Subject: Draw-out main breaker for our 690 V switchboards

We build low-voltage switchboards for factories and data centres. We need a three-phase draw-out air circuit breaker with its cradle, 1,500 a year, for 690 V, 50 Hz and 5,000 A. It must meet IEC 60947-2, with 100 kA breaking and one-second withstand and 12 kV impulse. Cubicle air runs from −20 to 60 °C, and we expect 10,000 operations.

The cubicle leaves 950 mm of width, 500 mm of height and 550 mm of depth over the terminals, connected or disconnected. Our shelf carries 250 kg and has four M10 fixings on 820 × 140 mm. The busbar ends are 100 mm wide to DIN 43673, with four M12 bolts each, and their first support stands 150 mm behind the terminals.

Control supply is 24 V DC, with a 10 A fuse for each circuit. If that supply fails, the breaker must open and refuse to close. Overload and short-circuit protection must draw nothing from it. After closing, the breaker must be ready for its next closing within 5 s. If its electric drive fails, one person must manage by hand with no more than 250 N. A closing order that stays on must never close it twice.

Our fitters must be able to disconnect the breaker from the front and pull it out without touching the busbar bolts. Moving it while it is closed must be impossible, and a padlock with a 6 mm shackle must be able to bar moving it at all. With the breaker disconnected, the live contacts left in the cubicle must be out of a finger's reach.

We aim to pay about 9,000 euros each, cradle included. Processes and suppliers are yours to choose.

---

**Six poles for three phases**

The current sets the layout, so I start there. One 5,000 A pole per phase would need sixteen contact fingers at 8 mm pitch, a stack about 126 mm wide. Three such chambers would fit the 950 mm, but they need a large case mould that serves only 1,500 breakers a year. Instead I pair two 2,500 A poles for each phase. Two identical three-pole cases then stand side by side, and one mould per case half makes 3,000 pieces a year. The price aim decides this. The cost is that each pair must share its current evenly, which only a test can show.

Each pole has eight copper fingers of 6 × 20 mm. Above the braids, the weakest section is at the 8.1 mm pivot hole: 8 × 6 × 11.9 = 571 mm², or 4.4 A/mm². Sixteen braids of 7.5 mm diameter carry the current on to the lower pad. Their outline adds up to 707 mm², or 3.5 A/mm², but a braid isn't solid, so the copper itself runs denser. The rear stabs, 70 × 30 mm, run at 1.2 A/mm². I allow 600 W of loss, which is 600 / (6 × 2,500²) = 16 µΩ a pole.

The fingers are silver-plated copper with silver-nickel tips. Two springs press each one with about 70 N when closed. Open, the main contacts stand 30 mm apart. The arcing toe above the main tip parts last, and a steel runner leads the arc into twelve steel plates.

The case halves are compression-moulded SMC, with chambers drafted 0.5° along the pull. The carriers and arc chutes are moulded BMC.

**Much energy to close, little force to open**

Closing must load the contact springs and the opening springs, which take about 20 J together. A solenoid that delivers 39 J in 70 ms gives 560 W. At 24 V that is 23 A even without losses, and the fuse is 10 A. So I store the energy in a spring and charge it slowly.

The closing spring has 6 mm wire, 40 mm outside diameter and 11 active coils, or about 30 N/mm. It works from 550 to 1,620 N over 36 mm, which gives 39 J. At the cam's crest it reaches 1,660 N and a corrected shear stress of about 850 MPa. For 10,000 cycles I choose valve spring wire of 1,800 MPa, shot-peened.

Two cams on the camshaft compress it over about 300°, a mean of 39 / 5.2 = 7.5 N m. The bought gear motor gives 5 N m at 60 rpm. Through 17:60 gearing that is about 17 N m after losses, at 17 rpm, so a turn takes 3.5 s at 4 A. A freewheel lets the hand lever turn the camshaft without turning the motor. The lever gains four of 24 ratchet teeth a stroke, so six strokes make a turn. I estimate 90 N at the grip.

A toggle passes the spring's work to the pole shaft. Its anchor sits on a trip lever, so freeing that lever opens the contacts whatever else is held. About 1,400 N bears on the opening pawl's roller, but its line passes only 4.2 mm from the pivot. The half-moon shaft that holds the pawl's tail, 45 mm out, sees 1,400 × 4.2 / 45 = 130 N. A finger or a small coil can turn that.

An undervoltage release holds the trip bar down whenever its driver sees less than 12 V, so the breaker opens and can't close. The closing button acts through a catch that is pushed out while the poles are closed. The catch bites again only after the order is released, so a standing order closes the breaker once.

Protection has to feed itself. One iron-cored sensor for both power and measurement would have to stay unsaturated at 50 kA a pole, twenty times rated current. I split the jobs: a small nickel-iron core saturates and supplies power, and an air-cored coil measures.

**Leaving the busbars behind**

Twelve terminals stay on the SMC back panel. Each has a cluster of fourteen sprung copper jaws that grips the breaker's pad. At peak current neighbouring phases push on each other with 2 × 10⁻⁷ × 220,000² / 0.24 = 40 kN a metre, so two steel channels stiffen the panel.

The breaker moves 50 mm to disconnect. A screw that drove it directly at 1.75 mm lead would need 29 turns. Mine moves a rack 21 mm in 12 turns. The rack turns a cross shaft, whose five forks push the breaker and both slide plates together. This leaves 31 mm between pads and jaws along the pull. The breaker then draws out 214 mm on rails and lifts off.

A ramp on the floor lifts a trip rod between positions, which trips a closed breaker and bars closing. A blade covers the crank socket until a button is pressed, and a padlocked tab stops that blade. As the breaker leaves, a spring-loaded laminate shutter drops over the clusters.

**Making 1,500 a year**

The cradle's base is laser-cut steel, and its walls and beam are laser-cut and bent, since their number doesn't repay press tools. The 252,000 jaws, 108,000 arc plates and 72,000 fingers a year do, so they are stamped. Covers are moulded flame-retardant polycarbonate. The mechanism's main pins, charging cams and pawls are hardened steel. Motor, freewheel, needle bearing, switches and screws are bought. Control and sensor wires are PTFE-insulated, because they lie beside hot poles in 60 °C air.

Assembly starts with the base, racking gear, walls and rails. The poles go into the rear cases, the middle cases close them, and the sensors follow. The two cases are bolted to a steel spacer and bonded with poured resin. Chutes, pole shaft, mechanism, releases, wiring, motor and covers come next. The breaker is lowered onto its rails, and the back panel, hood and terminal blocks finish the job.

**Check against the request**

- **Width and height:** met, 842 mm over the feet and 447 mm, against 950 and 500 mm.
- **Depth:** met. It is 432 mm connected, and 482 mm disconnected with the fault button standing out, against 550 mm.
- **Mass:** not shown. I estimate 225 kg with the cradle against 250 kg, but part of the busbars' weight hangs on the terminals too. That share must be worked out and the breaker weighed.
- **Shelf and busbars:** met, 11 mm holes on 820 × 140 mm and palms to DIN 43673.
- **IEC 60947-2, 5,000 A, 100 kA breaking and one-second withstand, cubicle temperature, 10,000 operations:** to be tested, with the busbars' first support at 150 mm.
- **12 kV impulse:** to be tested. Neighbouring phases' palms are 15 mm apart, against the 14 mm I work to.
- **10 A fuses:** the pulse coils are within them at 6.7 A. The motor runs at 4 A, but its starting current has to be obtained and compared with the fuse's curve. The undervoltage driver takes up to 15 A for 0.1 s, to be tested with your fuse. Three circuits miss the request, because they need smaller fuses: 6 A for the fault contact, and 2 A each for the trip unit's supply and its alarm. I have to ask you to fit these.
- **Supply failure, self-fed protection, single closing:** provided by the layout, but not yet proven. Release forces and sensor output are to be tested.
- **Ready within 5 s:** met, 3.5 s at rated motor speed.
- **Hand force:** 90 N estimated against 250 N, to be tested.
- **Disconnecting from the front:** met. The crank turns the racking screw from the front, and the bolted terminals stay behind.
- **No moving while closed:** missed as worded. A closed breaker can move about 5 mm before the rod trips it. Whether its contacts always open before the pads leave the jaws is to be tested. Before release, the button that uncovers the crank socket must be made to lift the trip rod first, and the blade to keep it lifted while the crank is in. That linkage and the force on the button have to be worked out and tested.
- **Padlock:** met while connected, but missed as worded once disconnected, which takes two padlocks. The one in the tab's 6.5 mm holes bars disconnecting and reconnecting, yet alone it would let a disconnected breaker be drawn out on its rails. So each rail latch shares a 6.5 mm hole with an ear on its slide plate, which then stands 41 mm in front of the side wall. A second padlock through either pair bars drawing out: a 6 mm shackle leaves the latch 0.5 mm of play, and its tooth reaches 4 mm into the rail. I have to ask you whether two will do; if not, the tab must also block a rail latch.
- **Finger reach:** met. The shutter leaves a slit of 3 to 4 mm at each cluster, too narrow for the 12 mm test finger.
- **Price:** not costed. The repeated case moulds, laser-cut cradle and bought drive serve it, but parts, tooling and assembly must still be priced against 9,000 euros.

Some weak spots stay open. A sensor must never carry current unplugged, because its supply winding would run open. Before release, each sensor needs a two-way clamp diode across that winding to limit the voltage; its rating must still be calculated for the heat at 2,500 A and in a one-second fault of 50 kA a pole, then proved by test. Several mouldings keep sharp inside corners, and the control plug has a thin edge beside each track's bend. The corners must be rounded and the edge thickened before the moulds are cut. The large cradle plates need their cut edges broken by hand.

The model that follows doesn't yet contain the changes due before release: the linkage that lifts the trip rod, the sensors' clamp diodes and the corrected mouldings.

design.py (build123d, millimetres) builds the pieces and their assembly, and ends with product, the parts list, where each made piece names the folder of its shop programs. Its other words: bodies: what moves as one, the first standing still; joins: how the copies of a body hold; joints: a tree, each at 0 in the pose drawn; stops: copies that meet at the end of a range; loops: pins that close a linkage; couples: gears, screws, belts and cables; followers: pushed along until they touch; springs: their two ends; cables: drawn only; order: each copy with the way it comes from, and how far; show: about six seconds of the product at work; stands: false if it is held, hung or bolted down; mounted: what a wall, door or bench holds; bends: pressed aside as the other moves; yearly: how many are made in a year; spec: the ratings, loads, sizes and flows of such a product; drives: what moves each axis; tools: tool points with their payload; harnesses: wires and cables with their ends, holds and runs, cut to length; fills: oil, gas, sand, potting or vacuum in a vessel, not drawn. Part 1 of 8:

FILE: design.py
"""Draw-out air circuit breaker, 690 V, 5000 A: three phases in six poles of 2500 A, in its cradle.


x = 0 is the joint between the two cases, y = 0 the cradle's front edge. A pair of numbers is (y, z), or (x, z) on a front face."""
from functools import cache
from math import acos, asin, atan2, cos, degrees, dist, pi, radians, sin, tan

from build123d import *


def polar(centre, radius, angle):
    return (centre[0] + radius * cos(radians(angle)), centre[1] + radius * sin(radians(angle)))


def heading(a, b):
    return degrees(atan2(b[1] - a[1], b[0] - a[0]))


def turned(point, centre, angle):
    return polar(centre, dist(centre, point), heading(centre, point) + angle)


def shifted(point, du, dv):
    return (point[0] + du, point[1] + dv)


def relative(point, origin):
    return shifted(point, -origin[0], -origin[1])


def elbow(a, first, b, second, hand):
    """Where two links from a and b meet; hand 1 lies left of the line a-b."""
    gap = dist(a, b)
    return polar(a, first, heading(a, b) + hand * degrees(acos((first**2 + gap**2 - second**2) / (2 * first * gap))))


def beside(boss, root, gap):
    """The point gap to the left of an arm's end: where a stop pin meets it."""
    return polar(boss, gap, heading(root, boss) + 90)


SIDES = (-1, 1)
DRAFT, PIN_DRAFT, DEEP_DRAFT, SHUT_DRAFT, ROOT_R = 0.5, 0.75, 1, 4, 1
PLAY, END_PLAY, PRESS, BUSH_PRESS = 0.1, 0.3, 0.02, 0.04
WASHER_T, INSERT_L = 1.6, 12
PILOT = {2.9: 2.3, 4.2: 3.3, 4.8: 3.8, 6.3: 5}
CLEAR = {2.9: 3.2, 3: 3.4, 4: 4.5, 4.2: 4.5, 4.8: 5.5, 5: 5.5, 6: 6.6, 6.3: 7, 8: 9}

# Cradle
HALF_WIDTH, DEPTH, HEIGHT = 393, 320, 447
SHEET, BASE_T = 4, 6
FOOT_TOP = BASE_T + SHEET
INSIDE = HALF_WIDTH - SHEET
BASE_FRONT, FOOT_HALF, TAB_HALF = -14, 421, 416
FEET = ((46, 90), (175, 235))
FOOT_SCREW_X, FOOT_SCREWS_Y = 410, (80, 224)
FIXING_Y, FIXING_D = (60, 200), 11  # M10 bolts into the switchboard's shelf
WALL_TOP, EAR_TOP, EAR_REAR = 320, 398, 120
BEAM_TOP, BEAM_FLANGE = 59, 28
BEAM_SCREWS = [(x, 19) for x in (-350, -220, -60, 100, 260, 360)]  # (x, y)
BEAM_KEY_HOLE = 12
CHEEK_IN, CHEEK_FRONT = 366, 121
CHEEK_SCREWS = ((172, 308), (236, 308))
HOOD_TOP, HOOD_FRONT, HOOD_T = 441, 172, 3
HOOD_SCREWS = [(x, 358) for x in (-300, -100, 100, 300)]
SHIELD_Y, SHIELD_Z = (-3, 112), (372, 402)
SHIELD_SCREWS = ((68, 386), (100, 386))
CROSSPIECE, CROSSPIECE_Y, CROSSPIECE_H, CROSSPIECE_HALF = (150, 399), (142, 166), 20, 385
BLOCK_W, BLOCK_FRONT, BLOCK_TOP = 19, 114, 444
BLOCK_GROUPS = ((-22, 2), (106, 2), (173, 3), (251, 6))  # left edge and number of terminal blocks
BLOCKS_X = [x + (k + 0.5) * BLOCK_W for x, count in BLOCK_GROUPS for k in range(count)]
WAYS_X, WAY_W, WAY_Z, WAY_T, CLAMP_T = (-6, 0, 6), 3.5, 391, 0.6, 0.3
WIPER_LEAD = (15, 11)  # its tip stays above the breaker when the wiper hangs free
ENTRIES_Z, BLOCK_WALL, BLOCK_KNEE, BLOCK_CROWN = range(411, 440, 7), 2, (BLOCK_FRONT, 406), (BLOCK_FRONT + 20, BLOCK_TOP)
CELL_KNEE, CELL_CROWN, CELL_REAR, BARB_Z = shifted(BLOCK_KNEE, BLOCK_WALL, -0.5), shifted(BLOCK_CROWN, 1.5, -BLOCK_WALL), CROSSPIECE_Y[0] - BLOCK_WALL, 395
BARB_GROOVE = (CELL_REAR - 2, CELL_REAR + 0.7, BARB_Z - 0.2, BARB_Z + 4)
BLOCK_NOSE_Z = (WAY_Z + 0.7, WAY_Z + 2.7)
BLANK_X = (-365, -24)
PANEL_Y, PANEL_Z = (304, 316), (12, 372)
PANEL_SCREWS = ((292, 30), (292, 85), (292, 268), (292, 305))
CHANNELS_Z, CHANNEL_SIZE, CHANNEL_SCREWS_X = (35, 320), (44, 24), (-340, -112, 112, 340)
EARTH_SCREW = (93, 219)
BOND_PITCH, BOND_T, BOND_X, CROSSPIECE_BOND = 50, 2, 406.5, (60, CROSSPIECE[1])
BONDS = [((BOND_X, z), polar((BOND_X, z), BOND_PITCH, way)) for z, way in ((CHANNELS_Z[0], 180), (CHANNELS_Z[1], 180), (338, 160))]  # from the right wall to the channels and the hood

# Racking gear
RACKING, PULL_OUT = 50, 214
FASCIA_X, FASCIA_Z, FASCIA_DEPTH, FASCIA_WALL = (-22, 392), (5, 54), 16, 2.5
FASCIA_SCREWS = ((10, 31), (358, 31))
FASCIA_SLEEVE_D = 6
SCREW_AT, INDICATOR_AT, RELEASE_AT, CRANK_AT = (190, 28), (165, 28), (229, 28), (318, 31)
RELEASE_W, RELEASE_FLANGE, RELEASE_TRAVEL, BUTTON_SPRING = 11, 15, 4, 14
PADLOCK_AT, PADLOCK_H, PADLOCK_TAIL, PADLOCK_TRAVEL = (126, 29), 27, 22, 14
LOCK_BAR_Y, LOCK_BAR_Z, LOCK_SPRING, LOCK_RAMP = -0.2, (7.8, 16.5), (244, -3.2, 13), 35
LOCK_TRAVEL = RELEASE_TRAVEL * tan(radians(LOCK_RAMP))
TEST_POSITION, LIP_TOP = 32, BEAM_TOP + 2
INTERLOCK_X, INTERLOCK_FOOT, INTERLOCK_R, RAMP_SCREWS = 133.3, (72, 59), 4, ((115, 41), (115, 65))
CONNECTED_FLAT = 4  # the trip rod stays down over the lost motion of the racking gear
EARTH_LEAF = (359.5, 236)
RACK_THREAD, RACK_LEAD, RACK_W, STOP_COLLAR, COLLAR_PIN = 12, 1.75, 20, (16, 14), 3
NUT_Y = [SHEET + 0.4 + STOP_COLLAR[1] + y for y in (0, 1.5 * RACK_THREAD)]
RACK_MODULE, RACK_PINION_TEETH = 2, 22
CROSS_SHAFT, SHAFT_D = (143, 36), 22
ROLLER_D, ROLLER_W, ROLLER_PIN = 18, 8, 10
FORK_T, FORK_LEAN, FORK_RISE = 6, 12, 44
CAMS_X, SLIDE_FORK_X = (0, -362.5, 362.5), 378
RACK_ROLLER = shifted(CROSS_SHAFT, FORK_RISE * tan(radians(FORK_LEAN)), FORK_RISE)
FORK_SWING = heading(CROSS_SHAFT, shifted(RACK_ROLLER, -RACKING, 0)) - 90 + FORK_LEAN
RACK_RADIUS = RACK_MODULE * RACK_PINION_TEETH / 2
RACK_TRAVEL = RACK_RADIUS * radians(FORK_SWING)
STIFFENER_X = -173
BRACKET_SCREWS_Y, BRACKET_SCREW_X = (50, 170), 22
INDICATOR_PIVOT, INDICATOR_HUB = (110, 30), 10
CRANK_JOINT_Y, CRANK_HEX, CRANK_HEX_L, HOLDER_D, HOLDER_WALL = 120, 8, 12, 25, 2
GUIDE_D, GUIDE_L, GUIDE_THREAD, GUIDE_GRIP, SLIDE_T = 12, 6.6, 6, 5.5, 6  # shoulder screws and what slides on them
SLIDE_X = INSIDE - END_PLAY - SLIDE_T
RAIL_X = SLIDE_X - END_PLAY - SLIDE_T
SLIDE_GUIDES = ((65, 176), (100, 129), (232, 176))
RAIL_GUIDES, RAIL_Y, RAIL_Z = ((30, 210), (76, 210)), (12, 302), (192, 238)
GRIP_AT, GRIP_SIZE, GRIP_WALL, GRIP_RIM, GRIP_LIP = (21, 286), (24, 130), 2.5, 9, 10
GRIP_SCREWS, TANG_W = [shifted(GRIP_AT, 0, s * 55) for s in SIDES], 18
RAIL_LATCH, RAIL_LATCH_SWING, RAIL_LATCH_EYE, RAIL_LATCH_LOW = (43, 181), 16, (45, 165), 174
RAIL_LOCK, RAIL_LOCK_R, SHACKLE_HOLE = (9, 180), 7, 6.5  # a padlock holds the latch to an ear of the slide plate
TOOTH_REACH, TOOTH_LEAN, TOOTH_HALF, TOOTH_TOP = 25.5, 30, 3.5, 196
NECK_D, NECK_W = 2.4, 1.4  # spring posts: grooved pins with a neck, DIN 1469
NECK_END = 1.5 * NECK_W
LUGS, LUG_D = ((116, 234), (226, 234)), 12
RAMP_TOP, RAMP_DROP = (241, 245), 8.5
LIFTER_PIVOT, LIFTER_NOSE, LIFTER_TIP, LIFTER_R = (188, 270), (212, 251), (258, 282), 6
SHUTTER_Y, SHUTTER_TRAVEL, SHUTTER_SPRING, SHUTTER_POST_L = 255, 32, 94, 20
SHUTTER_GUIDES = [(s * 364, z) for s in SIDES for z in (130, 262)]
SHUTTER_ANCHORS, SHUTTER_SPRING_Y = [shifted(guide, 0, 18) for guide in SHUTTER_GUIDES[::2]], SHUTTER_Y + SHUTTER_POST_L - NECK_END

# Cases and covers
POLE_PITCH, CASE_PITCH = 115, 364
CASES_X = [s * CASE_PITCH / 2 for s in SIDES]
CHAMBERS_X = (-POLE_PITCH, 0, POLE_PITCH)
PARTITIONS_X = (-POLE_PITCH / 2, POLE_PITCH / 2)
POLES_X = [case + x for case in CASES_X for x in CHAMBERS_X]
BOTTOM, LEDGE_Z, TOP = 62, 305, 368
CASE_FRONT, SPLIT, CASE_REAR, CASE_WALL = 104, 190, 252, 10
CASE_HALF, LEDGE_HALF, CHAMBER_HALF = 171, 181.5, 46
CASE_DATUM = (SPLIT, BOTTOM)
CASE_LAP, CASE_LAP_Z = (3.5, 14), (84, 252)  # thickness and length of the lips that cover the joint of the halves
CASE_BOLTS = [(x, z) for x in PARTITIONS_X for z in (98, 180, 328)] + [(s * CASE_HALF, 328) for s in SIDES]
CASE_BOLT_Y, CORE_FLOOR, CASE_NUT_Y = CASE_FRONT + 8, CASE_FRONT + 24, SPLIT + 12
SIDE_BOLTS, SIDE_LAND = ((120, 112), (146, 112)), 18
SIDE_RIB_Y, SIDE_RIB_Z, FLANGE_T = (140, 214), (256, 268), 5
FLANGE_X = CASE_PITCH / 2 + CASE_HALF
JOINT_HALF = CASE_PITCH / 2 - CASE_HALF
MOUNTS_Z = (79, 280, 302)  # screws into the partitions
BOSS_X, BOSSES_Z, BOSS_Y = 25, (155, 280), 96
SPRING_POCKET_Y = 164
DUCT_AT, DUCT_BORE, DUCT_WALL, DUCT_PLAY = (35, 79), (11.5, 6), 3, 0.3  # a sensor's lead crosses its pole chamber in a closed duct, which passes the plug
DUCT_SIZE = [size + 2 * DUCT_WALL for size in DUCT_BORE]
MOUNT_Z, MOUNT_STEM, MOUNT_HEAD, MOUNT_RIB = 70, (5, 9), (9, 8, 5), (11, 3.5)  # push-in tie mounts in the pockets' sills
MOUNTS_X = [POLES_X[n] for n in (1, 2, 4, 5)]
TIE_SLOT, TIE_BAR, TIE_TAB = (5, 3), 7, 13  # a slot for a cable tie, the bar beside it, and the width of a tab that has both
TIE_STEP = (TIE_BAR + TIE_SLOT[1]) / 2
COVER_FRONT, COVER_WALL, COVER_SEAM = 36, 3, -14
COVER_HALF, COVER_WAIST, SEAM_SCOOP_Z = 368, 363, (185, 220, 300)
COVER_RIB, COVER_RIBS_Z, COVER_SLEEVE = (1.7, 9), (164, 266), (8, 0.8)  # thickness and height; diameter and wall
COVER_DATUM, PLAIN_SEAM = (CASE_FRONT, BOTTOM), COVER_SEAM - END_PLAY
INSERTS = [(x, 353) for x in (-174, *PARTITIONS_X, 174)] + [(s * CASE_HALF, 72) for s in SIDES]
PLAIN_SCREWS = [shifted(INSERTS[k], CASES_X[0], 0) for k in (0, 1, 2, 4)]
CONTROL_SCREWS = [shifted(INSERTS[k], CASES_X[1], 0) for k in (0, 1, 3, 4, 5)]
WELL_D, WELL_DEPTH = 14, 6
COVER_SCREW_Y = COVER_FRONT + WELL_DEPTH - 2 * PLAY  # the head seats on its sleeve, just clear of the cover
COVER_LUG, COVER_LUG_L, CASE_TONGUE = (16, 17), 20, 6
NOSE_X, NOSE_Z, NOSE_FRONT = (28, 343), (74, 342), -12
BUTTONS_X, BUTTON_Z, BUTTON_W, BUTTON_TRAVEL = (160, 217), 252, 26, 6
WINDOW_Z, WINDOW_H = 205, 11
HANDLE_SLOT_X, HANDLE_SLOT_Z = (243, 268), (78, 317)
TRIP_UNIT_X, TRIP_UNIT_W, TRIP_UNIT_Z, TRIP_UNIT_REAR = 63, 57, (85, 266), 56
TRIP_UNIT_DATUM = (NOSE_FRONT, TRIP_UNIT_Z[0])
DISPLAY, DISPLAY_SIZE = (-1, 201), (40, 37)
KEYS, KEY_SIZE = ((-15, 161), (15, 161)), (10, 8)
TRIP_UNIT_SCREWS, TRIP_UNIT_MOUNTS = ((17, 254), (17, 99)), ((-10, 185), (-10, 250))
LAMPS, LAMP_D = [(x, 254) for x in range(-19, 6, 8)], 2.5
DIALS, DIAL_D, DIAL_SWING, DIAL_STEPS = [(x, z) for z in (140, 122) for x in (-16, 0, 16)], 6, 140, 9
DIAL_LID, DIAL_LID_SIZE, DIAL_LID_T, DIAL_WELL = (0, 121), (48.4, 63), 1.5, (49, 64)
DIAL_FLOOR, LID_HOOK_Z, LID_HOOK, LID_BARB = NOSE_FRONT + DIAL_LID_T, 131, (1, 6, 6), (0.7, 1.8)  # a hook's thickness, length and width; its barb's height and length
BOARD_Y, BOARD_T, DIAL_BODY, KEY_SWITCH = -1, 1.6, (9.8, 11, 6.8), (10.4, 8, 5)
SENSOR_SOCKETS, SUPPLY_SOCKET, ACTUATOR_SOCKET, DISPLAY_SOCKET = [(x, z) for x in (-15, 0, 15) for z in (245, 229)], (-15, 109), (0, 109), (DISPLAY[0], 176.5)
PLUG_X, PLUG_Y, PLUG_Z = (104, 347), (60, CASE_FRONT), (344, TOP + 2)
PLUG_SCREWS, PLUG_TAG, WIPER_Y = ((-BOSS_X, 352), (POLE_PITCH - BOSS_X, 352)), (63.5, 366.5), 68
TAB_W, TAB_L = 2.8, 7  # tabs for push-on receptacles, DIN 46244
PLUG_WAYS = [x + way for x in BLOCKS_X[2:12] for way in WAYS_X]

# One pole, with its carrier upright
PAD_W, PAD_T, PAD_END, PAD_LEAD = 70, 30, 285, 3
LOWER_Z, UPPER_Z = 120, 235
UPPER_PAD_Y, LOWER_PAD_Y, TIP_W, TIP_H, TIP_T = 213, 180, 60, 16, 3
PAD_SCREW_X, UPPER_SCREW_Y, LOWER_SCREW_Y, SHELF_T = 18, 231, 199, 7
SENSOR_Y, SENSOR_SIZE, SENSOR_DEPTH, SENSOR_WALL, SENSOR_LEAD_Y = 216, (92.6, 57), 33, 1.5, 16
SENSOR_WINDOW, SENSOR_EAR_HALF, SENSOR_EAR_T, SENSOR_LEAD_D = (PAD_W + 1.2, PAD_T + 1.2), 20, 3, 3.2
SENSOR_SCREWS = ((-12, 83), (12, 83))
CARRIER_PIVOT, CARRIER_OPEN, CARRIER_HALF, LEG_T = (SPLIT, LOWER_Z), 17, 36, 4
JOURNAL_D, JOURNAL_SHANK, JOURNAL_COLLAR, JOURNAL_END = 14, 12, 20, 52
CARRIER_FRONT, CARRIER_REAR, CARRIER_PIN, FINGER_PIN, PIN_D = 150, 182, (162, 205), (200, 200), 8
LEG_SCREWS = ((160, 232), (166, 184))
BUFFER_X, BUFFER_Z, BUFFER_W, BUFFER_ROOT = 24, 219, 12, 12
FINGERS, FINGER_T, FINGER_PITCH, FINGER_Y, FINGER_TAIL = 8, 6, 8, (190, 210), 172
FINGERS_X = [(k - (FINGERS - 1) / 2) * FINGER_PITCH for k in range(FINGERS)]
FINGER_TOP, TOE_ROOT, TOE_Z, TOE_STEP, TOE_FACING = 264, 242, 262, 4, 1.6
CONTACT_SPRINGS_Z, CONTACT_SPRING_Y = (232, 242), 170
BRAID_D, BRAID_SLOT, BRAID_MOUTH, BRAID_LEAN = 7.5, (10, 14), (FINGER_PIN[0], FINGER_TAIL), -7  # the braids point at the carrier's pivot, and so bend least
FERRULE_Y, FERRULE_SIZE, FERRULE_WALL = 192, (PAD_W, 14, 5), 1.5
CHUTE_Y, CHUTE_BOTTOM, CHUTE_SEAT, CHUTE_HALF, CHUTE_MOUTH = (127, 229), 272, 358, 45, 39.5
CHUTE_DATUM = (sum(CHUTE_Y) / 2, CHUTE_SEAT)
LID_Y, LID_HALF, LID_Z, FILTER_Z, CEILING_Z = (108, 248), 49, 361, 346, 343
CHUTE_SCREWS_Y = (119, 237)
ARC_PLATES, ARC_PLATE_T, ARC_PITCH, ARC_HALF, ARC_Z, HORN_Y = 12, 3, 7, 41.5, (280, FILTER_Z), 135

# Disconnecting contacts and rear terminals
JAWS, JAW_T, JAW_PITCH, JAW_Y, JAW_TOE, JAW_WAIST, JAW_BACK, JAW_CLOSING, JAW_LEAD = 7, 8, 10, (266, 303.5), (270.5, 21), 283, 34, 0.5, 15
JAWS_X = [(k - (JAWS - 1) / 2) * JAW_PITCH for k in range(JAWS)]
CAGE_FRONT, CAGE_COMB, CAGE_ROOM, CAGE_EAR, CAGE_SCREW_X, LEAF_T = 263, 290, 39, 4, 44, 0.8
STAB_Y, PALM_W, PALM_L, PALM_T, PALM_HOLE = 287, 100, 82, 40, 13.5
PHASE_LINK_T, PHASE_LINK_H, LINK_SCREW_SINK = 15, 90, 7.5
LINK_SCREWS = [(s * CAGE_SCREW_X, s * 12) for s in SIDES]
PHASES_X = [(a + b) / 2 for a, b in zip(POLES_X[::2], POLES_X[1::2])]

# Pole shaft
POLE_SHAFT, POLE_SHAFT_HALF = (90, 232), 355
BEARINGS_X, BEARING_W, BEARING_SCREW = (-163, *PARTITIONS_X, 163), 18, 21
CRANK_R, POLE_LINK, LINK_T, PLATE_T = 32, 48, 6, 4
TWIN_X = LINK_T / 2 + END_PLAY
OPEN_CARRIER_PIN = turned(CARRIER_PIN, CARRIER_PIVOT, CARRIER_OPEN)
CRANK_PIN = elbow(POLE_SHAFT, CRANK_R, OPEN_CARRIER_PIN, POLE_LINK, -1)
TOGGLE_PIN = polar(POLE_SHAFT, 28, heading(POLE_SHAFT, CRANK_PIN) - 39)
SPRING_CRANK_TURN, SPRING_BRACKET_X = -112, 14
OPENING_PIN = turned(CRANK_PIN, POLE_SHAFT, SPRING_CRANK_TURN)
OPENING_LENGTH = 96
OPENING_ANCHOR = shifted(OPENING_PIN, 0, OPENING_LENGTH + PIN_D)
CRANK_BOSS, CRANK_HOLE = 9, PIN_D + 2 * PLAY
LOBE_HUB, LOBE_OFFSET, LOBE_R, LOBE_T = 15, 8, 11, 8

# Mechanism; x counts from its middle plane
MECHANISM_X, FRAME_HALF = CASES_X[1], 36
FRAME_OUT = FRAME_HALF + PLATE_T
CAMSHAFT, ANCHOR = (52, 143), (6, 156)
LOWER_LINK, UPPER_LINK, LINK_R, TOGGLE_SWING, TRIP_SWING = 62, 40, 8, 38, 26
KNEE = elbow(ANCHOR, LOWER_LINK, TOGGLE_PIN, UPPER_LINK, 1)
TOGGLE_OPEN = heading(ANCHOR, KNEE)
SHUT_KNEE = turned(KNEE, ANCHOR, -TOGGLE_SWING)
POLE_SWING = heading(POLE_SHAFT, elbow(POLE_SHAFT, dist(POLE_SHAFT, TOGGLE_PIN), SHUT_KNEE, UPPER_LINK, 1)) - heading(POLE_SHAFT, TOGGLE_PIN)
KNEE_STOP = turned(shifted(ANCHOR, 50, -LINK_R - PIN_D / 2), ANCHOR, TOGGLE_OPEN - TOGGLE_SWING)
TRIP_X, TRIP_HUB_D, TRIP_HUB_COLLAR = TWIN_X + PLATE_T + END_PLAY, 25, 27
TRIP_ELBOW, TRIP_HEAD, TRIP_EYE, LEVER_SPRING = polar(CAMSHAFT, 46, 78), polar(CAMSHAFT, 76, 89), (72, 165), 34
LATCH_ROLLER, LATCH_SLACK, LATCH_LIP, NEEDLE_BEARING = polar(CAMSHAFT, 87, 100), 0.4, 2.6, (12, 10)
SKID_END, SKID_R = polar(CAMSHAFT, 81.5, 73.5), 3
OPEN_DRAW, CLOSE_DRAW = 6, 24  # by this angle the load on each pawl passes its pivot, and throws it open
TRIP_STOP = turned(turned(shifted(TRIP_ELBOW, 28, LINK_R + PIN_D / 2), TRIP_ELBOW, heading(TRIP_ELBOW, TRIP_HEAD)), CAMSHAFT, TRIP_SWING)
DRIVE_PIN_D, DRIVE_T, DRIVE_X, DRIVE_SWING = 12, 5, 30.5, 37.5
DRIVE_PIN = turned(shifted(ANCHOR, 25, LINK_R + DRIVE_PIN_D / 2), ANCHOR, TOGGLE_OPEN)
CAM_BASE, CAM_X, CAM_T = 15, 22, 6
CAM_ROLLER = turned(elbow(ANCHOR, 36, CAMSHAFT, CAM_BASE + ROLLER_D / 2, 1), ANCHOR, DRIVE_SWING)
CREST_R, CAM_FALL = 22, 8.5  # charged, the roller stands on this slope beyond the crest, and urges the cam on
CREST = polar(CAM_ROLLER, ROLLER_D / 2 + CREST_R, heading(CAM_ROLLER, CAMSHAFT) - CAM_FALL)
CAM_PEAK = dist(CAMSHAFT, CREST) + CREST_R
SPRING_PIN, SPRING_FOOT, SPRING_PIN_D, SPRING_COLLAR = polar(ANCHOR, 58, -57.5), (152, 101), 10, 14
ROD_D, ROD_L, ROD_OFFSET, SEAT_T = 5, 146, 7.6, 5
SPRING_SEAT = SPRING_COLLAR / 2 + SEAT_T
CLOSING_D, CLOSING_LENGTH = 40, dist(SPRING_PIN, SPRING_FOOT) - 2 * SPRING_SEAT
CAM_SEAT, RATCHET_SEAT, SHAFT_END_D = (22, 19), (18, 16), 15  # diameter, and across the flats
RATCHET_X, RATCHET_T, RATCHET_TEETH, RATCHET_R, RATCHET_GROOVE = 52.2, 6, 24, (29, 34), (15, 1.55)
RATCHET_PHASE, IDLE_SECTOR, IDLE_R, IDLE_W, IDLE_DEPTH, PAWL_SHIM = 6, (97, 151), 31.9, 5, 3.4, 1
CHARGED_PIN = polar(CAMSHAFT, 22, 90)
HANDLE_X, HANDLE_W, HANDLE_HUB, HANDLE_WAY, HANDLE_SWING = 62.4, 22, 72, 132, 64
HANDLE_SCREWS, HANDLE_SEAT = [polar(CAMSHAFT, r, HANDLE_WAY) for r in (22.5, 52)], 4
PAWL_SPRING, EYE_R, EYE_D, POST_D = 20, 3.5, 2.5, 4
SPRING_REACH = EYE_R + PAWL_SPRING + POST_D / 2
DRIVE_PAWL, PAWL_EYE, HOLDING_TURN = polar(CAMSHAFT, 44, 58), polar(CAMSHAFT, 55, 58), -135
PAWL_POST = polar(PAWL_EYE, SPRING_REACH, 158)
PAWL_LIFT = 3.7  # charged, each pawl lies on the back of a tooth
HOLDING_PAWL, HOLDING_EYE, HOLDING_POST = (turned(p, CAMSHAFT, HOLDING_TURN) for p in (DRIVE_PAWL, PAWL_EYE, PAWL_POST))
RESET_STOP = beside(DRIVE_PAWL, CAMSHAFT, -LINK_R - PIN_D / 2)  # one rod stops the trip lever, and the handle at both ends
HEEL_R, HEEL_ELBOW = 5, polar(CAMSHAFT, 28, 0)
HANDLE_HEEL = turned(polar(RESET_STOP, HEEL_R + PIN_D / 2, heading(CAMSHAFT, RESET_STOP) - 100), CAMSHAFT, -HANDLE_SWING)
TRIP_HEEL = beside(RESET_STOP, CAMSHAFT, PIN_D)
PIN_BOSS, LEVER_BUSH = (16, 12), (14, 8)  # diameter and length
HANDLE_EYE, HANDLE_SPRING = polar(CAMSHAFT, 22, -25), 53
HANDLE_POST = shifted(HANDLE_EYE, 0, -EYE_R - HANDLE_SPRING - POST_D / 2)
OPEN_PAWL, OPEN_PAWL_EYE, OPEN_LATCH = (70, 252), (86, 256), (25, 247)
CLOSE_PAWL, CLOSE_PAWL_EYE, CLOSE_LATCH = (70, 195), (73, 182), (12, 235)
CLOSE_PAWL_REST = (20, 214.5)
LATCH_D, LATCH_HUB, LATCH_NOSE, LATCH_TAIL, FLAT_DEPTH = 10, 8.5, (-6, 16), 18, 0.5
OUTER_X = FRAME_OUT + END_PLAY  # flags and levers just outside the frame
OUTER_MID = OUTER_X + PLATE_T / 2
RELEASES_X = 14.5
CLOSE_LEVERS_X = (32, OUTER_MID)
TRIP_BAR_T, TRIP_BAR_SEAT, TRIP_BAR_SPINE, TONGUE_W, TRIP_TAB_X, TRIP_LUG_X = 2, 3, (-16, -10), 8, -26, -56.7
TONGUES_X = (-OUTER_X - TONGUE_W / 2, 2 - RELEASES_X, RELEASES_X - 2)
INTERLOCK_HEAD = shifted(OPEN_LATCH, -15, TRIP_BAR_SEAT - INTERLOCK_R)
INTERLOCK_WAY, INTERLOCK_TRAVEL, TRIP_ROD_T = heading(INTERLOCK_FOOT, INTERLOCK_HEAD), 6.8, 3
INTERLOCK_GUIDES = [polar(INTERLOCK_FOOT, reach, INTERLOCK_WAY) for reach in (42, 120)]
PILLAR_D, PILLAR_NECK = 10, (7, 2)
PILLARS = ((154, 121), shifted(OPEN_PAWL_EYE, 0, EYE_R + PAWL_SPRING + PILLAR_D / 2))
WIRE_HOLE, GROMMET_D, GROMMET_BORE = (83.5, 81), 16, 12  # the grommets pass the sensors' plugs
FRAME_EARTH, FLANGE_EARTH, EARTH_LUG, LOCK_WASHER_T = (54, 77), (93, 88), (17, 5.6, 1), 0.7  # the lug's reach, barrel and thickness
DECK_Z, DECK_T, DECK_SCREW = 272, 3, (24, 65)
FLAG_R, FLAG_HUB, FLAG_SPRING_X, POSITION_EYE, CHARGE_EYE = (75.8, 78), 7, FRAME_OUT + 3.9, (50, 189), (30, 190)

# Releases; heights count from the pole's outer face
COIL_D, COIL_L, COIL_BORE, COIL_END, COIL_SCREW, COIL_STROKE, COIL_LEAD_D = 25, 58, 22, 3, 8.5, 7, 5
PLUNGER_D, PLUNGER_L, PLUNGER_TIP, PUSH_PIN, PIN_GAP, SPRING_BORE, MAGNET_T = 12, 30, 7.5, 4, 0.5, 6.5, 3
BOBBIN_Z, BOBBIN_D, BOBBIN_FLANGE, BOBBIN_FLAT, WINDING_D = (2 * COIL_END, 42), 14.6, 1.5, 10.2, 21
POLE_FACE, COIL_MIDDLE, FIRING_BORE = COIL_L - COIL_END - PLUNGER_L - COIL_STROKE, sum(BOBBIN_Z) / 2, 18
COILS = {"opening coil": (-OUTER_MID, OPEN_LATCH), "undervoltage release": (-RELEASES_X, OPEN_LATCH),
         "trip actuator": (RELEASES_X, OPEN_LATCH), "closing coil": (CLOSE_LEVERS_X[1], CLOSE_LATCH)}
DRIVER_AT, DRIVER_SIZE, DRIVER_THREAD_L = (0, DECK_SCREW[1]), (36, 14, 16), 6
DRIVER_HOLES, DRIVER_SOCKET, DRIVER_SOCKET_SIZE, DRIVER_LEADS = [(s * 10, 0) for s in SIDES], (2, 1), (8.2, 8.8, 7.2), (14, 2)
RESET_X, RESET_TIP, RESET_R = RELEASES_X + (PUSH_PIN + LINK_T) / 2 + 0.2, (OPEN_LATCH[0] + LATCH_TAIL, 263.5), 3
RESET_PAD, PAD_SQUEEZE = (9, 3.5), 0.9  # the pad gives, so that the plunger always reaches its pole
RESET_NOSE = elbow(OPEN_PAWL, 14, POLE_SHAFT, LOBE_OFFSET + LOBE_R + RESET_R, -1)

# Ready-to-close and anti-pumping catch
# Button and coil swing a rocker that is loose on the closing latch; only its catch turns the latch. The ready lever pushes the catch out
# while the poles are closed or a trip order stands. With the order still held, the catch then lands on the tooth's back, and bites only after a release.
CATCH_PIVOT, CATCH_PIN_D, CATCH_BOSS, ROCKER_NOSE = polar(CLOSE_LATCH, 16, -140), 4, 4, shifted(LATCH_NOSE, 0, -1)
CATCH_TOOTH_R, CATCH_BITE, CATCH_SLACK, CATCH_TRACK_R = 12, 2, 0.25, (18, 22)
CATCH_EYE, CATCH_SPRING = polar(CLOSE_LATCH, 26, -35), 30
CATCH_POST = polar(CATCH_EYE, EYE_R + CATCH_SPRING + POST_D / 2, 5)
READY_T, READY_PIN = 3, polar(CLOSE_LATCH, 15.5, -62)
READY_X = RESET_X + LINK_T / 2 + 1.5 * (READY_T + PLAY)
READY_HORN = shifted(OPEN_LATCH, 9, TRIP_BAR_SEAT - RESET_R - 1.3)

# Fault indicator: the trip actuator turns a shaft that lets the reset button spring out, which works the fault contact
RESET_BUTTON, RESET_HEAD_D, RESET_FRONT = (42, 290), 7, NOSE_FRONT - 1
RESET_POP, RESET_PUSH, RESET_SPRING, RESET_BLADE, RESET_FLANGE = 6, 0.8, 16, (2.5, 7), (11, 2)
FAULT_SHAFT, FAULT_SHAFT_D, FAULT_LEVER_T, FAULT_HUB, FAULT_SWING = (28.5, 266.5), 4, 2, 4.2, 16
FAULT_BAR, FAULT_BAR_L, FAULT_EYE, FAULT_LEVER_X = (55, 287), 60, (32.5, 255), 96
FAULT_FINGER_X = MECHANISM_X + RELEASES_X - (PUSH_PIN + FAULT_LEVER_T) / 2 - 0.2

# Charging motor and auxiliary switch
GEAR_MODULE, GEAR_TEETH, PINION_TEETH, GEAR_W = 1.5, 60, 17, 12
MOTOR_SHAFT = polar(CAMSHAFT, GEAR_MODULE * (GEAR_TEETH + PINION_TEETH) / 2, 111)
MOTOR_PLATE_X, MOTOR_PLATE_T, MOTOR_GAP = 311, 3, 18
MOTOR_PILLARS = ((14, 104), (85, 101), (65, 228))
MOTOR_HOLES = ((-20, -6), (-20, 18), (20, 18))
MOTOR_SCREWS = [shifted(MOTOR_SHAFT, *p) for p in MOTOR_HOLES]
MOTOR_RPM, MOTOR_NM, CLUTCH_D, CLUTCH_W = 60, 5, 35, 11
GEARS_X, MOTOR_SHAFT_D = MOTOR_PLATE_X + MOTOR_PLATE_T + MOTOR_GAP / 2, 10
SHAFT_KEY, KEY_SEAT = (10, 5, 3), SHAFT_END_D / 2 - 2  # DIN 6885-3
BUSH_D, GEAR_BUSH_L = SHAFT_END_D + 2, 8
LIMIT_WAY, LIMIT_SIZE, LIMIT_TIP, LIMIT_GAP, SWITCH_TRAVEL = -50, (6.4, 10, 20), 25, 1.5, (-0.8, 1.1)  # subminiature microswitch, DIN 41635 form B
LIMIT_X, LIMIT_AT, LIMIT_HOLES = MOTOR_PLATE_X - LIMIT_SIZE[0] / 2, polar(CAMSHAFT, LIMIT_TIP + LIMIT_GAP, LIMIT_WAY), [(7.5, s * 4.75) for s in SIDES]
LIMIT_TABS, LIMIT_TAB_T = (-8, 0, 8), 0.5  # common, make and break
LIMIT_SCREWS = [turned(shifted(LIMIT_AT, *p), LIMIT_AT, LIMIT_WAY) for p in LIMIT_HOLES]
LIMIT_HUB, LIMIT_NOSE, SET_SCREW = 14, 4, (5, 6)
SWITCH_CAM_X = CASES_X[1] + BEARINGS_X[-1] - BEARING_W / 2 - 0.2 - LOBE_T


def lobe_height(angle):
    """How far a lobe cam reaches, at that angle from its lobe."""
    return max(LOBE_HUB, LOBE_OFFSET * cos(radians(angle)) + LOBE_R)


# ---------------------------------------------------------------- sketching

class Datum:
    """Sketch planes on which the product's y and z hold, for a piece whose origin lies at this point."""

    def __init__(self, origin=(0, 0)):
        self.y, self.z = origin

    def side(self, x):
        """(y, z), extrudes to the right."""
        return Plane((x, -self.y, -self.z), (0, 1, 0), (1, 0, 0))

    def front(self, y):
        """(x, z), extrudes to the front."""
        return Plane((0, y - self.y, -self.z), (1, 0, 0), (0, -1, 0))

    def back(self, y):
        """(-x, z), extrudes to the rear."""
        return Plane((0, y - self.y, -self.z), (-1, 0, 0), (0, 1, 0))

    def level(self, z):
        """(x, y), extrudes upward."""
        return Plane((0, -self.y, z - self.z), (1, 0, 0), (0, 0, 1))


CUT = Mode.SUBTRACT


def span(u0, u1, v0, v1, mode=Mode.ADD, r=0):
    panes([((u0 + u1) / 2, (v0 + v1) / 2)], abs(u1 - u0), abs(v1 - v0), mode, r)


def panes(centres, width, height, mode=Mode.ADD, r=0):
    with Locations(*centres):
        RectangleRounded(width, height, r, mode=mode) if r else Rectangle(width, height, mode=mode)


def columns(places, half, z0, z1, mode=Mode.ADD):
    panes([(x, (z0 + z1) / 2) for x in places], 2 * half, z1 - z0, mode)


def discs(centres, d, mode=Mode.ADD):
    with Locations(*centres):
        Circle(d / 2, mode=mode)


def holes(centres, d):
    discs(centres, d, CUT)


def tie_slots(bars, upright=False, sides=SIDES):
    """Slots beside each bar, for a tie round it and a lead that runs level or upright."""
    steps = [(s * TIE_STEP, 0) if upright else (0, s * TIE_STEP) for s in sides]
    panes(sorted({shifted(bar, *step) for bar in bars for step in steps}), *TIE_SLOT[::-1 if upright else 1], CUT, r=0.5)


def polygon_face(points):
    area = sum(a[0] * b[1] - b[0] * a[1] for a, b in zip(points, [*points[1:], points[0]]))
    return Face(Wire.make_polygon(points if area > 0 else points[::-1]))


def outline(*points, mode=Mode.ADD, r=0):
    face = polygon_face(points)
    add(face.fillet_2d(r, face.vertices()) if r else face, mode=mode)


def both_halves(*points):
    return [*points, *[(-u, v) for u, v in points[::-1]]]


def arm(a, ra, b, rb, mode=Mode.ADD):
    """Two round ends and their tangents."""
    way, spread = heading(a, b), degrees(acos((ra - rb) / dist(a, b)))
    a0, b0, b1, a1 = polar(a, ra, way - spread), polar(b, rb, way - spread), polar(b, rb, way + spread), polar(a, ra, way + spread)
    rim = [Edge.make_line(a0, b0), Edge.make_three_point_arc(b0, polar(b, rb, way), b1), Edge.make_line(b1, a1), Edge.make_three_point_arc(a1, polar(a, -ra, way), a0)]
    add(Face(Wire(rim)), mode=mode)


def slot(a, b, width):
    arm(a, width / 2, b, width / 2, CUT)


def strip(points, t, r=None):
    """The section of a bent sheet along its middle line, with inside radius r (one thickness if left out)."""
    ways = [heading(a, b) for a, b in zip(points, points[1:])]
    left, right, bends = [], [], []
    for point, before, after in zip(points, ways[:1] + ways, ways + ways[-1:]):
        turn = (after - before + 180) % 360 - 180
        for hand, edge in ((1, left), (-1, right)):
            edge.append(polar(point, hand * t / 2 / cos(radians(turn / 2)), before + turn / 2 + 90))
            if turn:
                bends.append((edge[-1], (r or t) + (t if hand * turn < 0 else 0)))
    face = polygon_face(right + left[::-1])
    for corner, radius in bends:
        face = face.fillet_2d(radius, [face.vertices().sort_by_distance((*corner, 0))[0]])
    add(face)


def flatted_hole(centre, seat, play=PLAY):
    d, flats = (size + play for size in seat)
    corner = degrees(asin(flats / d))
    a, b, c, e = (polar(centre, d / 2, angle) for angle in (-corner, corner, 180 - corner, 180 + corner))
    rim = [Edge.make_three_point_arc(a, polar(centre, d / 2, 0), b), Edge.make_line(b, c), Edge.make_three_point_arc(c, polar(centre, d / 2, 180), e), Edge.make_line(e, a)]
    add(Face(Wire(rim)), mode=CUT)


def d_section(d, mode=Mode.ADD):
    """A round with one flat, which looks along the sketch's x axis."""
    a, b = (polar((0, 0), d / 2, s * degrees(acos(1 - 2 * FLAT_DEPTH / d))) for s in SIDES)
    add(Face(Wire([Edge.make_line(a, b), Edge.make_three_point_arc(b, (-d / 2, 0), a)])), mode=mode)


def gear_outline(module, teeth, backlash=0.15):
    """Involute teeth of 20 degrees, the first on the sketch's x axis."""
    pitch = module * teeth / 2
    base, tip, root = pitch * cos(radians(20)), pitch + module, pitch - 1.25 * module
    involute = lambda r: tan(acos(base / r)) - acos(base / r)
    half = lambda r: degrees((pi * module - backlash) / 4 / pitch + involute(pitch) - involute(r))
    radii, rim = (max(base, root), pitch, tip), []
    for k in range(teeth):
        mid, step = k * 360 / teeth, 360 / teeth
        up, down = ([polar((0, 0), r, mid + s * half(r)) for r in radii] for s in SIDES)
        rim += [Edge.make_three_point_arc(*up), Edge.make_three_point_arc(up[2], polar((0, 0), tip, mid), down[2]), Edge.make_three_point_arc(*down[::-1])]
        gap = [down[0], polar((0, 0), root, mid + half(radii[0])), polar((0, 0), root, mid + step - half(radii[0])), polar((0, 0), radii[0], mid + step - half(radii[0]))]
        rim += [Edge.make_line(a, b) for a, b in zip(gap, gap[1:]) if dist(a, b) > 1e-6]
    add(Face(Wire(rim)))


def turned_steps(start, *steps, bore=0):
    """Revolves (diameter, length) steps about z, upward from start."""
    points, z = [(bore / 2, start)], start
    for d, length in steps:
        points += [(d / 2, z), (d / 2, z + length)]
        z += length
    revolve(Plane.XZ * polygon_face([*points, (bore / 2, z)]), Axis.Z)


def hollow(axis, depth, draft=DRAFT, r=ROOT_R):
    """Sinks the sketch along that axis as drafted pockets, whose floors blend into their walls."""
    for room in extrude(amount=depth, taper=draft, mode=Mode.PRIVATE).solids():
        floor = room.faces().filter_by(axis).sort_by(SortBy.AREA)[0]
        add(room.fillet(r, floor.edges()), mode=CUT)


def mirrored(piece):
    with BuildPart() as other:
        add(piece)
        mirror(about=Plane.YZ, mode=Mode.REPLACE)
    return other.part


# ---------------------------------------------------------------- cradle

BRACKETS = ((SCREW_AT[0] - RACK_W / 2 - 0.2, -1), (SCREW_AT[0] + RACK_W / 2 + 0.2, 1), (STIFFENER_X, 1))  # face and hand
BRACKET_SCREWS = [(x + hand * BRACKET_SCREW_X, y) for x, hand in BRACKETS for y in BRACKET_SCREWS_Y]
FOOT_SCREWS = [(s * FOOT_SCREW_X, y) for s in SIDES for y in FOOT_SCREWS_Y]


@cache
def make_base_plate():
    lip_end = FASCIA_X[0] - 6
    feet = [corner for y0, y1 in FEET for corner in ((HALF_WIDTH, y0), (FOOT_HALF, y0), (FOOT_HALF, y1), (HALF_WIDTH, y1))]
    with BuildPart() as plate:
        with BuildSketch():
            outline((HALF_WIDTH, 0), *both_halves(*feet, (HALF_WIDTH, DEPTH))[:-2], (-FOOT_HALF, BASE_FRONT), (lip_end, BASE_FRONT), (lip_end, 0), r=5)
            holes([*FOOT_SCREWS, *BEAM_SCREWS, *BRACKET_SCREWS, *RAMP_SCREWS, EARTH_LEAF], 6)
            holes([(s * FOOT_SCREW_X, y) for s in SIDES for y in FIXING_Y], FIXING_D)
        extrude(amount=BASE_T)
    return plate.part


def side_wall(notched):
    at, mid = Datum(), SHEET / 2
    low, rear = FOOT_TOP + SHEET, DEPTH - 2 * SHEET
    ear_slope = ((57, EAR_TOP), (0, 366))
    windows = ((112, 142, 273, 297), (78, 110, 229, 252))
    slots = (((64, 369), (108, 369)), ((65, 64), (65, 94)), ((26, 20), (26, 30)))
    accessory_holes = ((98, 321), (75, 321), (14, 348), (225, 280), (283, 224), (158, 239), (154, 126), (167, 96), (60, 140), (30, 150), (143, 62))
    tabs, lifting_top = ((29, 97), (280, WALL_TOP)), 375
    tab_in, tab_out = 2 * SHEET, TAB_HALF - INSIDE
    with BuildPart() as wall:
        with BuildSketch(at.side(0)):
            outline((0, low), (rear, low), (rear, WALL_TOP), (EAR_REAR, WALL_TOP), (EAR_REAR, EAR_TOP), *ear_slope)
            span(0, FEET[0][0] - SHEET, BASE_T, low)
            for window in windows:
                span(*window, CUT, r=3)
            for ends in slots:
                slot(*ends, 6)
            if notched:  # room for the door interlock
                span(-10, 18, 82, 158, CUT, r=3)
            holes([*accessory_holes, EARTH_SCREW], 6)
            holes(CHEEK_SCREWS + SHIELD_SCREWS, CLEAR[4.8])
            holes(PANEL_SCREWS, CLEAR[6.3])
            holes([*SLIDE_GUIDES, LIFTER_PIVOT], GUIDE_THREAD)
            holes([CROSS_SHAFT], 20)
        extrude(amount=SHEET)
        for y0, y1 in FEET:
            with BuildSketch(at.front(y1)):
                strip([(mid, low + 1), (mid, BASE_T + mid), (FOOT_HALF - INSIDE, BASE_T + mid)], SHEET)
            extrude(amount=y1 - y0)
        for z0, z1 in tabs:
            with BuildSketch(at.level(z0)):
                strip([(mid, rear - 1), (mid, DEPTH - mid), (tab_out, DEPTH - mid)], SHEET)
            extrude(amount=z1 - z0)
        with BuildSketch(at.front(DEPTH)):
            outline((tab_in, WALL_TOP), (tab_out, WALL_TOP), (tab_out, lifting_top - 5), (tab_out - 5, lifting_top), (tab_in, lifting_top))
        extrude(amount=SHEET)
        with BuildSketch(at.front(DEPTH)):
            discs([((tab_in + tab_out) / 2, z) for z in (63, 300, 358)], FIXING_D)
            if notched:
                discs([shifted(start, -INSIDE, 0) for start, _ in BONDS], 4)
        extrude(amount=SHEET, mode=CUT)
        with BuildSketch(at.level(BASE_T)):
            discs([(FOOT_SCREW_X - INSIDE, y) for y in FOOT_SCREWS_Y], CLEAR[6])
            discs([(FOOT_SCREW_X - INSIDE, y) for y in FIXING_Y], FIXING_D)
        extrude(amount=SHEET, mode=CUT)
    return wall.part


@cache
def make_side_wall_right():
    return side_wall(notched=True)


@cache
def make_side_wall_left():
    return mirrored(side_wall(notched=False))


@cache
def make_front_beam():
    at, mid = Datum(), SHEET / 2
    notch_w, notch_z = 26, 24
    with BuildPart() as beam:
        with BuildSketch(at.side(0)):
            strip([(BEAM_FLANGE, BASE_T + mid), (mid, BASE_T + mid), (mid, BEAM_TOP - mid), (BEAM_FLANGE, BEAM_TOP - mid)], SHEET)
        extrude(amount=INSIDE - 0.5, both=True)
        with BuildSketch(at.front(BEAM_FLANGE)):
            columns([STIFFENER_X + mid], notch_w / 2, notch_z, BEAM_TOP)
            discs([SCREW_AT], RACK_THREAD + 0.2)
            discs([CRANK_AT], HOLDER_D - 2 * HOLDER_WALL)
            discs(FASCIA_SCREWS, 4)
            columns(PADLOCK_AT[:1], (SHEET + END_PLAY) / 2, PADLOCK_TAIL - PLAY, PADLOCK_AT[1] + PADLOCK_H / 2 + 0.2)
            span(INDICATOR_AT[0] - 7, INDICATOR_AT[0] + 12, 21, 43, r=2)
        extrude(amount=BEAM_FLANGE, mode=CUT)
        with BuildSketch(at.level(BASE_T)):
            discs(BEAM_SCREWS, CLEAR[6])
        extrude(amount=SHEET, mode=CUT)
        with BuildSketch(at.level(BEAM_TOP)):  # the key reaches the screws through the top flange
            discs(BEAM_SCREWS, BEAM_KEY_HOLE)
        extrude(amount=-SHEET, mode=CUT)
    return beam.part

@cache
def make_shaft_bracket_right():
    """Stiffens the floor, carries the cross shaft and guides the rack."""
    at, mid = Datum(), SHEET / 2
    start, end, top, foot = 34, 185, 54, 32
    with BuildPart() as bracket:
        with BuildSketch(at.front(end)):
            strip([(mid, top), (mid, BASE_T + mid), (foot, BASE_T + mid)], SHEET)
        extrude(amount=end - start)
        with BuildSketch(at.side(0)):
            span(SHEET, start, 17, 50)
        extrude(amount=SHEET)
        with BuildSketch(at.side(0)):
            arm(CROSS_SHAFT, SHAFT_D / 2 + 0.15, shifted(CROSS_SHAFT, 0, top), SHAFT_D / 2 + 0.15)
            discs([INDICATOR_PIVOT], GUIDE_THREAD)
        extrude(amount=SHEET, mode=CUT)
        with BuildSketch(at.level(BASE_T)):
            discs([(BRACKET_SCREW_X, y) for y in BRACKET_SCREWS_Y], CLEAR[6])
        extrude(amount=SHEET, mode=CUT)
    return bracket.part


@cache
def make_shaft_bracket_left():
    return mirrored(make_shaft_bracket_right())


PANEL_DATUM = (PANEL_Y[0], PANEL_Z[0])
TERMINALS = [(x, z) for x in POLES_X for z in (LOWER_Z, UPPER_Z)]
BARRIERS_Z = (62, (LOWER_Z + UPPER_Z) / 2, 293)
PALM_Y = PANEL_Y[1] + PHASE_LINK_T


@cache
def make_back_panel():
    """Carries the twelve terminals, with barriers between them"""
    at, (face, rear), (low, high) = Datum(PANEL_DATUM), PANEL_Y, PANEL_Z
    rib, barrier_l, flange_t, flange_depth, post_d = 8, 700, 14, 24, 17
    barriers_x = [0] + [case + x for case in CASES_X for x in PARTITIONS_X]
    post_top, anchor_top = SHUTTER_Y + SLIDE_T + END_PLAY, SHUTTER_SPRING_Y + 6
    with BuildPart() as panel:
        with BuildSketch(at.back(face)):
            outline(*both_halves((INSIDE, low), (INSIDE, WALL_TOP - 1), (CHEEK_IN - 1, WALL_TOP - 1), (CHEEK_IN - 1, high)))
        extrude(amount=rear - face, taper=DRAFT)
        with BuildSketch(at.front(face)):
            columns(barriers_x, rib / 2, low + 10, high - 30)
            panes([(0, z) for z in BARRIERS_Z], barrier_l, rib)
        extrude(amount=face - CAGE_FRONT, taper=1)
        with BuildSketch(at.back(rear)):
            columns([s * (CASES_X[1] + PARTITIONS_X[0]) for s in SIDES], rib / 2, *BARRIERS_Z[::2])
            panes([(0, z) for z in BARRIERS_Z], barrier_l, rib)
        extrude(amount=2 * PHASE_LINK_T + 5, taper=1)
        with BuildSketch(at.front(face)):
            for z0, z1 in ((low + 4, 100), (255, WALL_TOP - 3)):
                columns([s * (INSIDE - flange_t / 2) for s in SIDES], flange_t / 2, z0, z1)
        extrude(amount=flange_depth, taper=DRAFT)
        with BuildSketch(at.front(face)):
            discs(SHUTTER_ANCHORS, 12)
        extrude(amount=face - anchor_top, taper=1)
        with BuildSketch(at.back(SHUTTER_SPRING_Y - NECK_END)):
            discs(SHUTTER_ANCHORS, POST_D)
        extrude(amount=SHUTTER_POST_L, mode=CUT)
        with BuildSketch(at.front(face)):
            discs(SHUTTER_GUIDES, post_d)
        extrude(amount=face - post_top, taper=1)
        with BuildSketch(at.back(post_top)):
            discs(SHUTTER_GUIDES, 8)
        extrude(amount=INSERT_L, mode=CUT)
        with BuildSketch(at.front(rear)):
            panes(TERMINALS, PAD_W + 0.8, PAD_T + 0.8)
        extrude(amount=rear - face, taper=1, mode=CUT)
        with BuildSketch(at.front(rear)):
            discs([shifted(p, s * CAGE_SCREW_X, 0) for p in TERMINALS for s in SIDES], CLEAR[6])
            discs(HOOD_SCREWS, PILOT[4.8])
            discs([(x, z) for x in CHANNEL_SCREWS_X for z in CHANNELS_Z], PILOT[6.3])
        extrude(amount=rear - face, mode=CUT)
        for s in SIDES:
            with BuildSketch(at.side(s * INSIDE)):
                discs(PANEL_SCREWS, PILOT[6.3])
            extrude(amount=-s * flange_t, mode=CUT)
    return panel.part


@cache
def make_panel_channel():
    """Stiffens the back panel against the bars' short-circuit forces"""
    at, (height, depth), mid = Datum(), CHANNEL_SIZE, SHEET / 2
    with BuildPart() as channel:
        with BuildSketch(at.side(0)):
            strip([(depth, height / 2 - mid), (mid, height / 2 - mid), (mid, mid - height / 2), (depth, mid - height / 2)], SHEET)
        extrude(amount=CHEEK_IN - 1, both=True)
        with BuildSketch(at.back(0)):
            discs([(x, 0) for x in CHANNEL_SCREWS_X], CLEAR[6.3])
            discs([(BOND_PITCH - BOND_X, 0)], 4)
        extrude(amount=SHEET, mode=CUT)
    return channel.part


@cache
def make_earth_strap():
    """Bonds the steel that stands on the back panel to the side wall"""
    ends = ((0, 0), (BOND_PITCH, 0))
    with BuildPart() as strap:
        with BuildSketch():
            arm(ends[0], 5, ends[1], 5)
            holes(ends, CLEAR[5])
        extrude(amount=BOND_T)
    return strap.part


@cache
def make_rear_terminal():
    """Stab for the jaws and palm for the busbar: bar end 100 of DIN 43673"""
    at, end = Datum((PALM_Y, 0)), PALM_Y + PALM_L
    hole_x, holes_from_end = 25, (20, 60)
    with BuildPart() as terminal:
        with BuildSketch(at.level(0)):
            columns([0], PALM_W / 2, PALM_Y, end)
            holes([(s * hole_x, end - y) for s in SIDES for y in holes_from_end], PALM_HOLE)
        extrude(amount=PALM_T / 2, both=True)
        with BuildSketch(at.front(PALM_Y)):
            Rectangle(PAD_W, PAD_T)
        extrude(amount=PALM_Y - STAB_Y)
        chamfer(terminal.edges().filter_by(Axis.X).group_by(Axis.Y)[0], PAD_LEAD)
        with BuildSketch(at.front(PALM_Y)):
            discs([(s * CAGE_SCREW_X, 0) for s in SIDES] + LINK_SCREWS, 6)
        extrude(amount=-16, mode=CUT)
    return terminal.part


def phase_link(pitch):
    """Screwed to the shoulders of two terminals, it joins the two poles of a phase"""
    at, stabs = Datum(), [(s * pitch / 2, 0) for s in SIDES]
    screws = [shifted(stab, *p) for stab in stabs for p in LINK_SCREWS]
    with BuildPart() as link:
        with BuildSketch(at.front(PHASE_LINK_T)):
            Rectangle(pitch + PALM_W + 6, PHASE_LINK_H)
            panes(stabs, PAD_W + 3, PAD_T + 3, CUT, r=3.5)
            holes([shifted(p, s * CAGE_SCREW_X, 0) for p in stabs for s in SIDES] + screws, CLEAR[6])
        extrude(amount=PHASE_LINK_T)
        with BuildSketch(at.front(LINK_SCREW_SINK)):
            discs(screws, 11)
        extrude(amount=LINK_SCREW_SINK, mode=CUT)
    return link.part


@cache
def make_outer_phase_link():
    return phase_link(POLE_PITCH)


@cache
def make_middle_phase_link():
    return phase_link(CASE_PITCH - 2 * POLE_PITCH)


@cache
def make_cluster_jaw():
    """Bridges from the breaker's pad to the stab on two noses; with the pad out, its toe drops onto the cage's ledge"""
    at, (front, rear), (toe_y, toe_z) = Datum((PANEL_Y[0], 0)), JAW_Y, JAW_TOE
    nose, waist, slope = PAD_T / 2, PAD_T / 2 + 2.5, 3.5
    heel = (toe_y + 7, nose)
    with BuildPart() as jaw:
        with BuildSketch(at.side(0)):
            outline((front, JAW_BACK), (front, toe_z), JAW_TOE, polar(heel, 5, 180 - JAW_LEAD), heel, (JAW_WAIST - slope, nose), (JAW_WAIST, waist), (CAGE_COMB, waist),
                    (CAGE_COMB + slope, nose), (rear - slope, nose), (rear, toe_z), (rear, JAW_BACK), r=2)
        extrude(amount=JAW_T / 2, both=True)
    return jaw.part
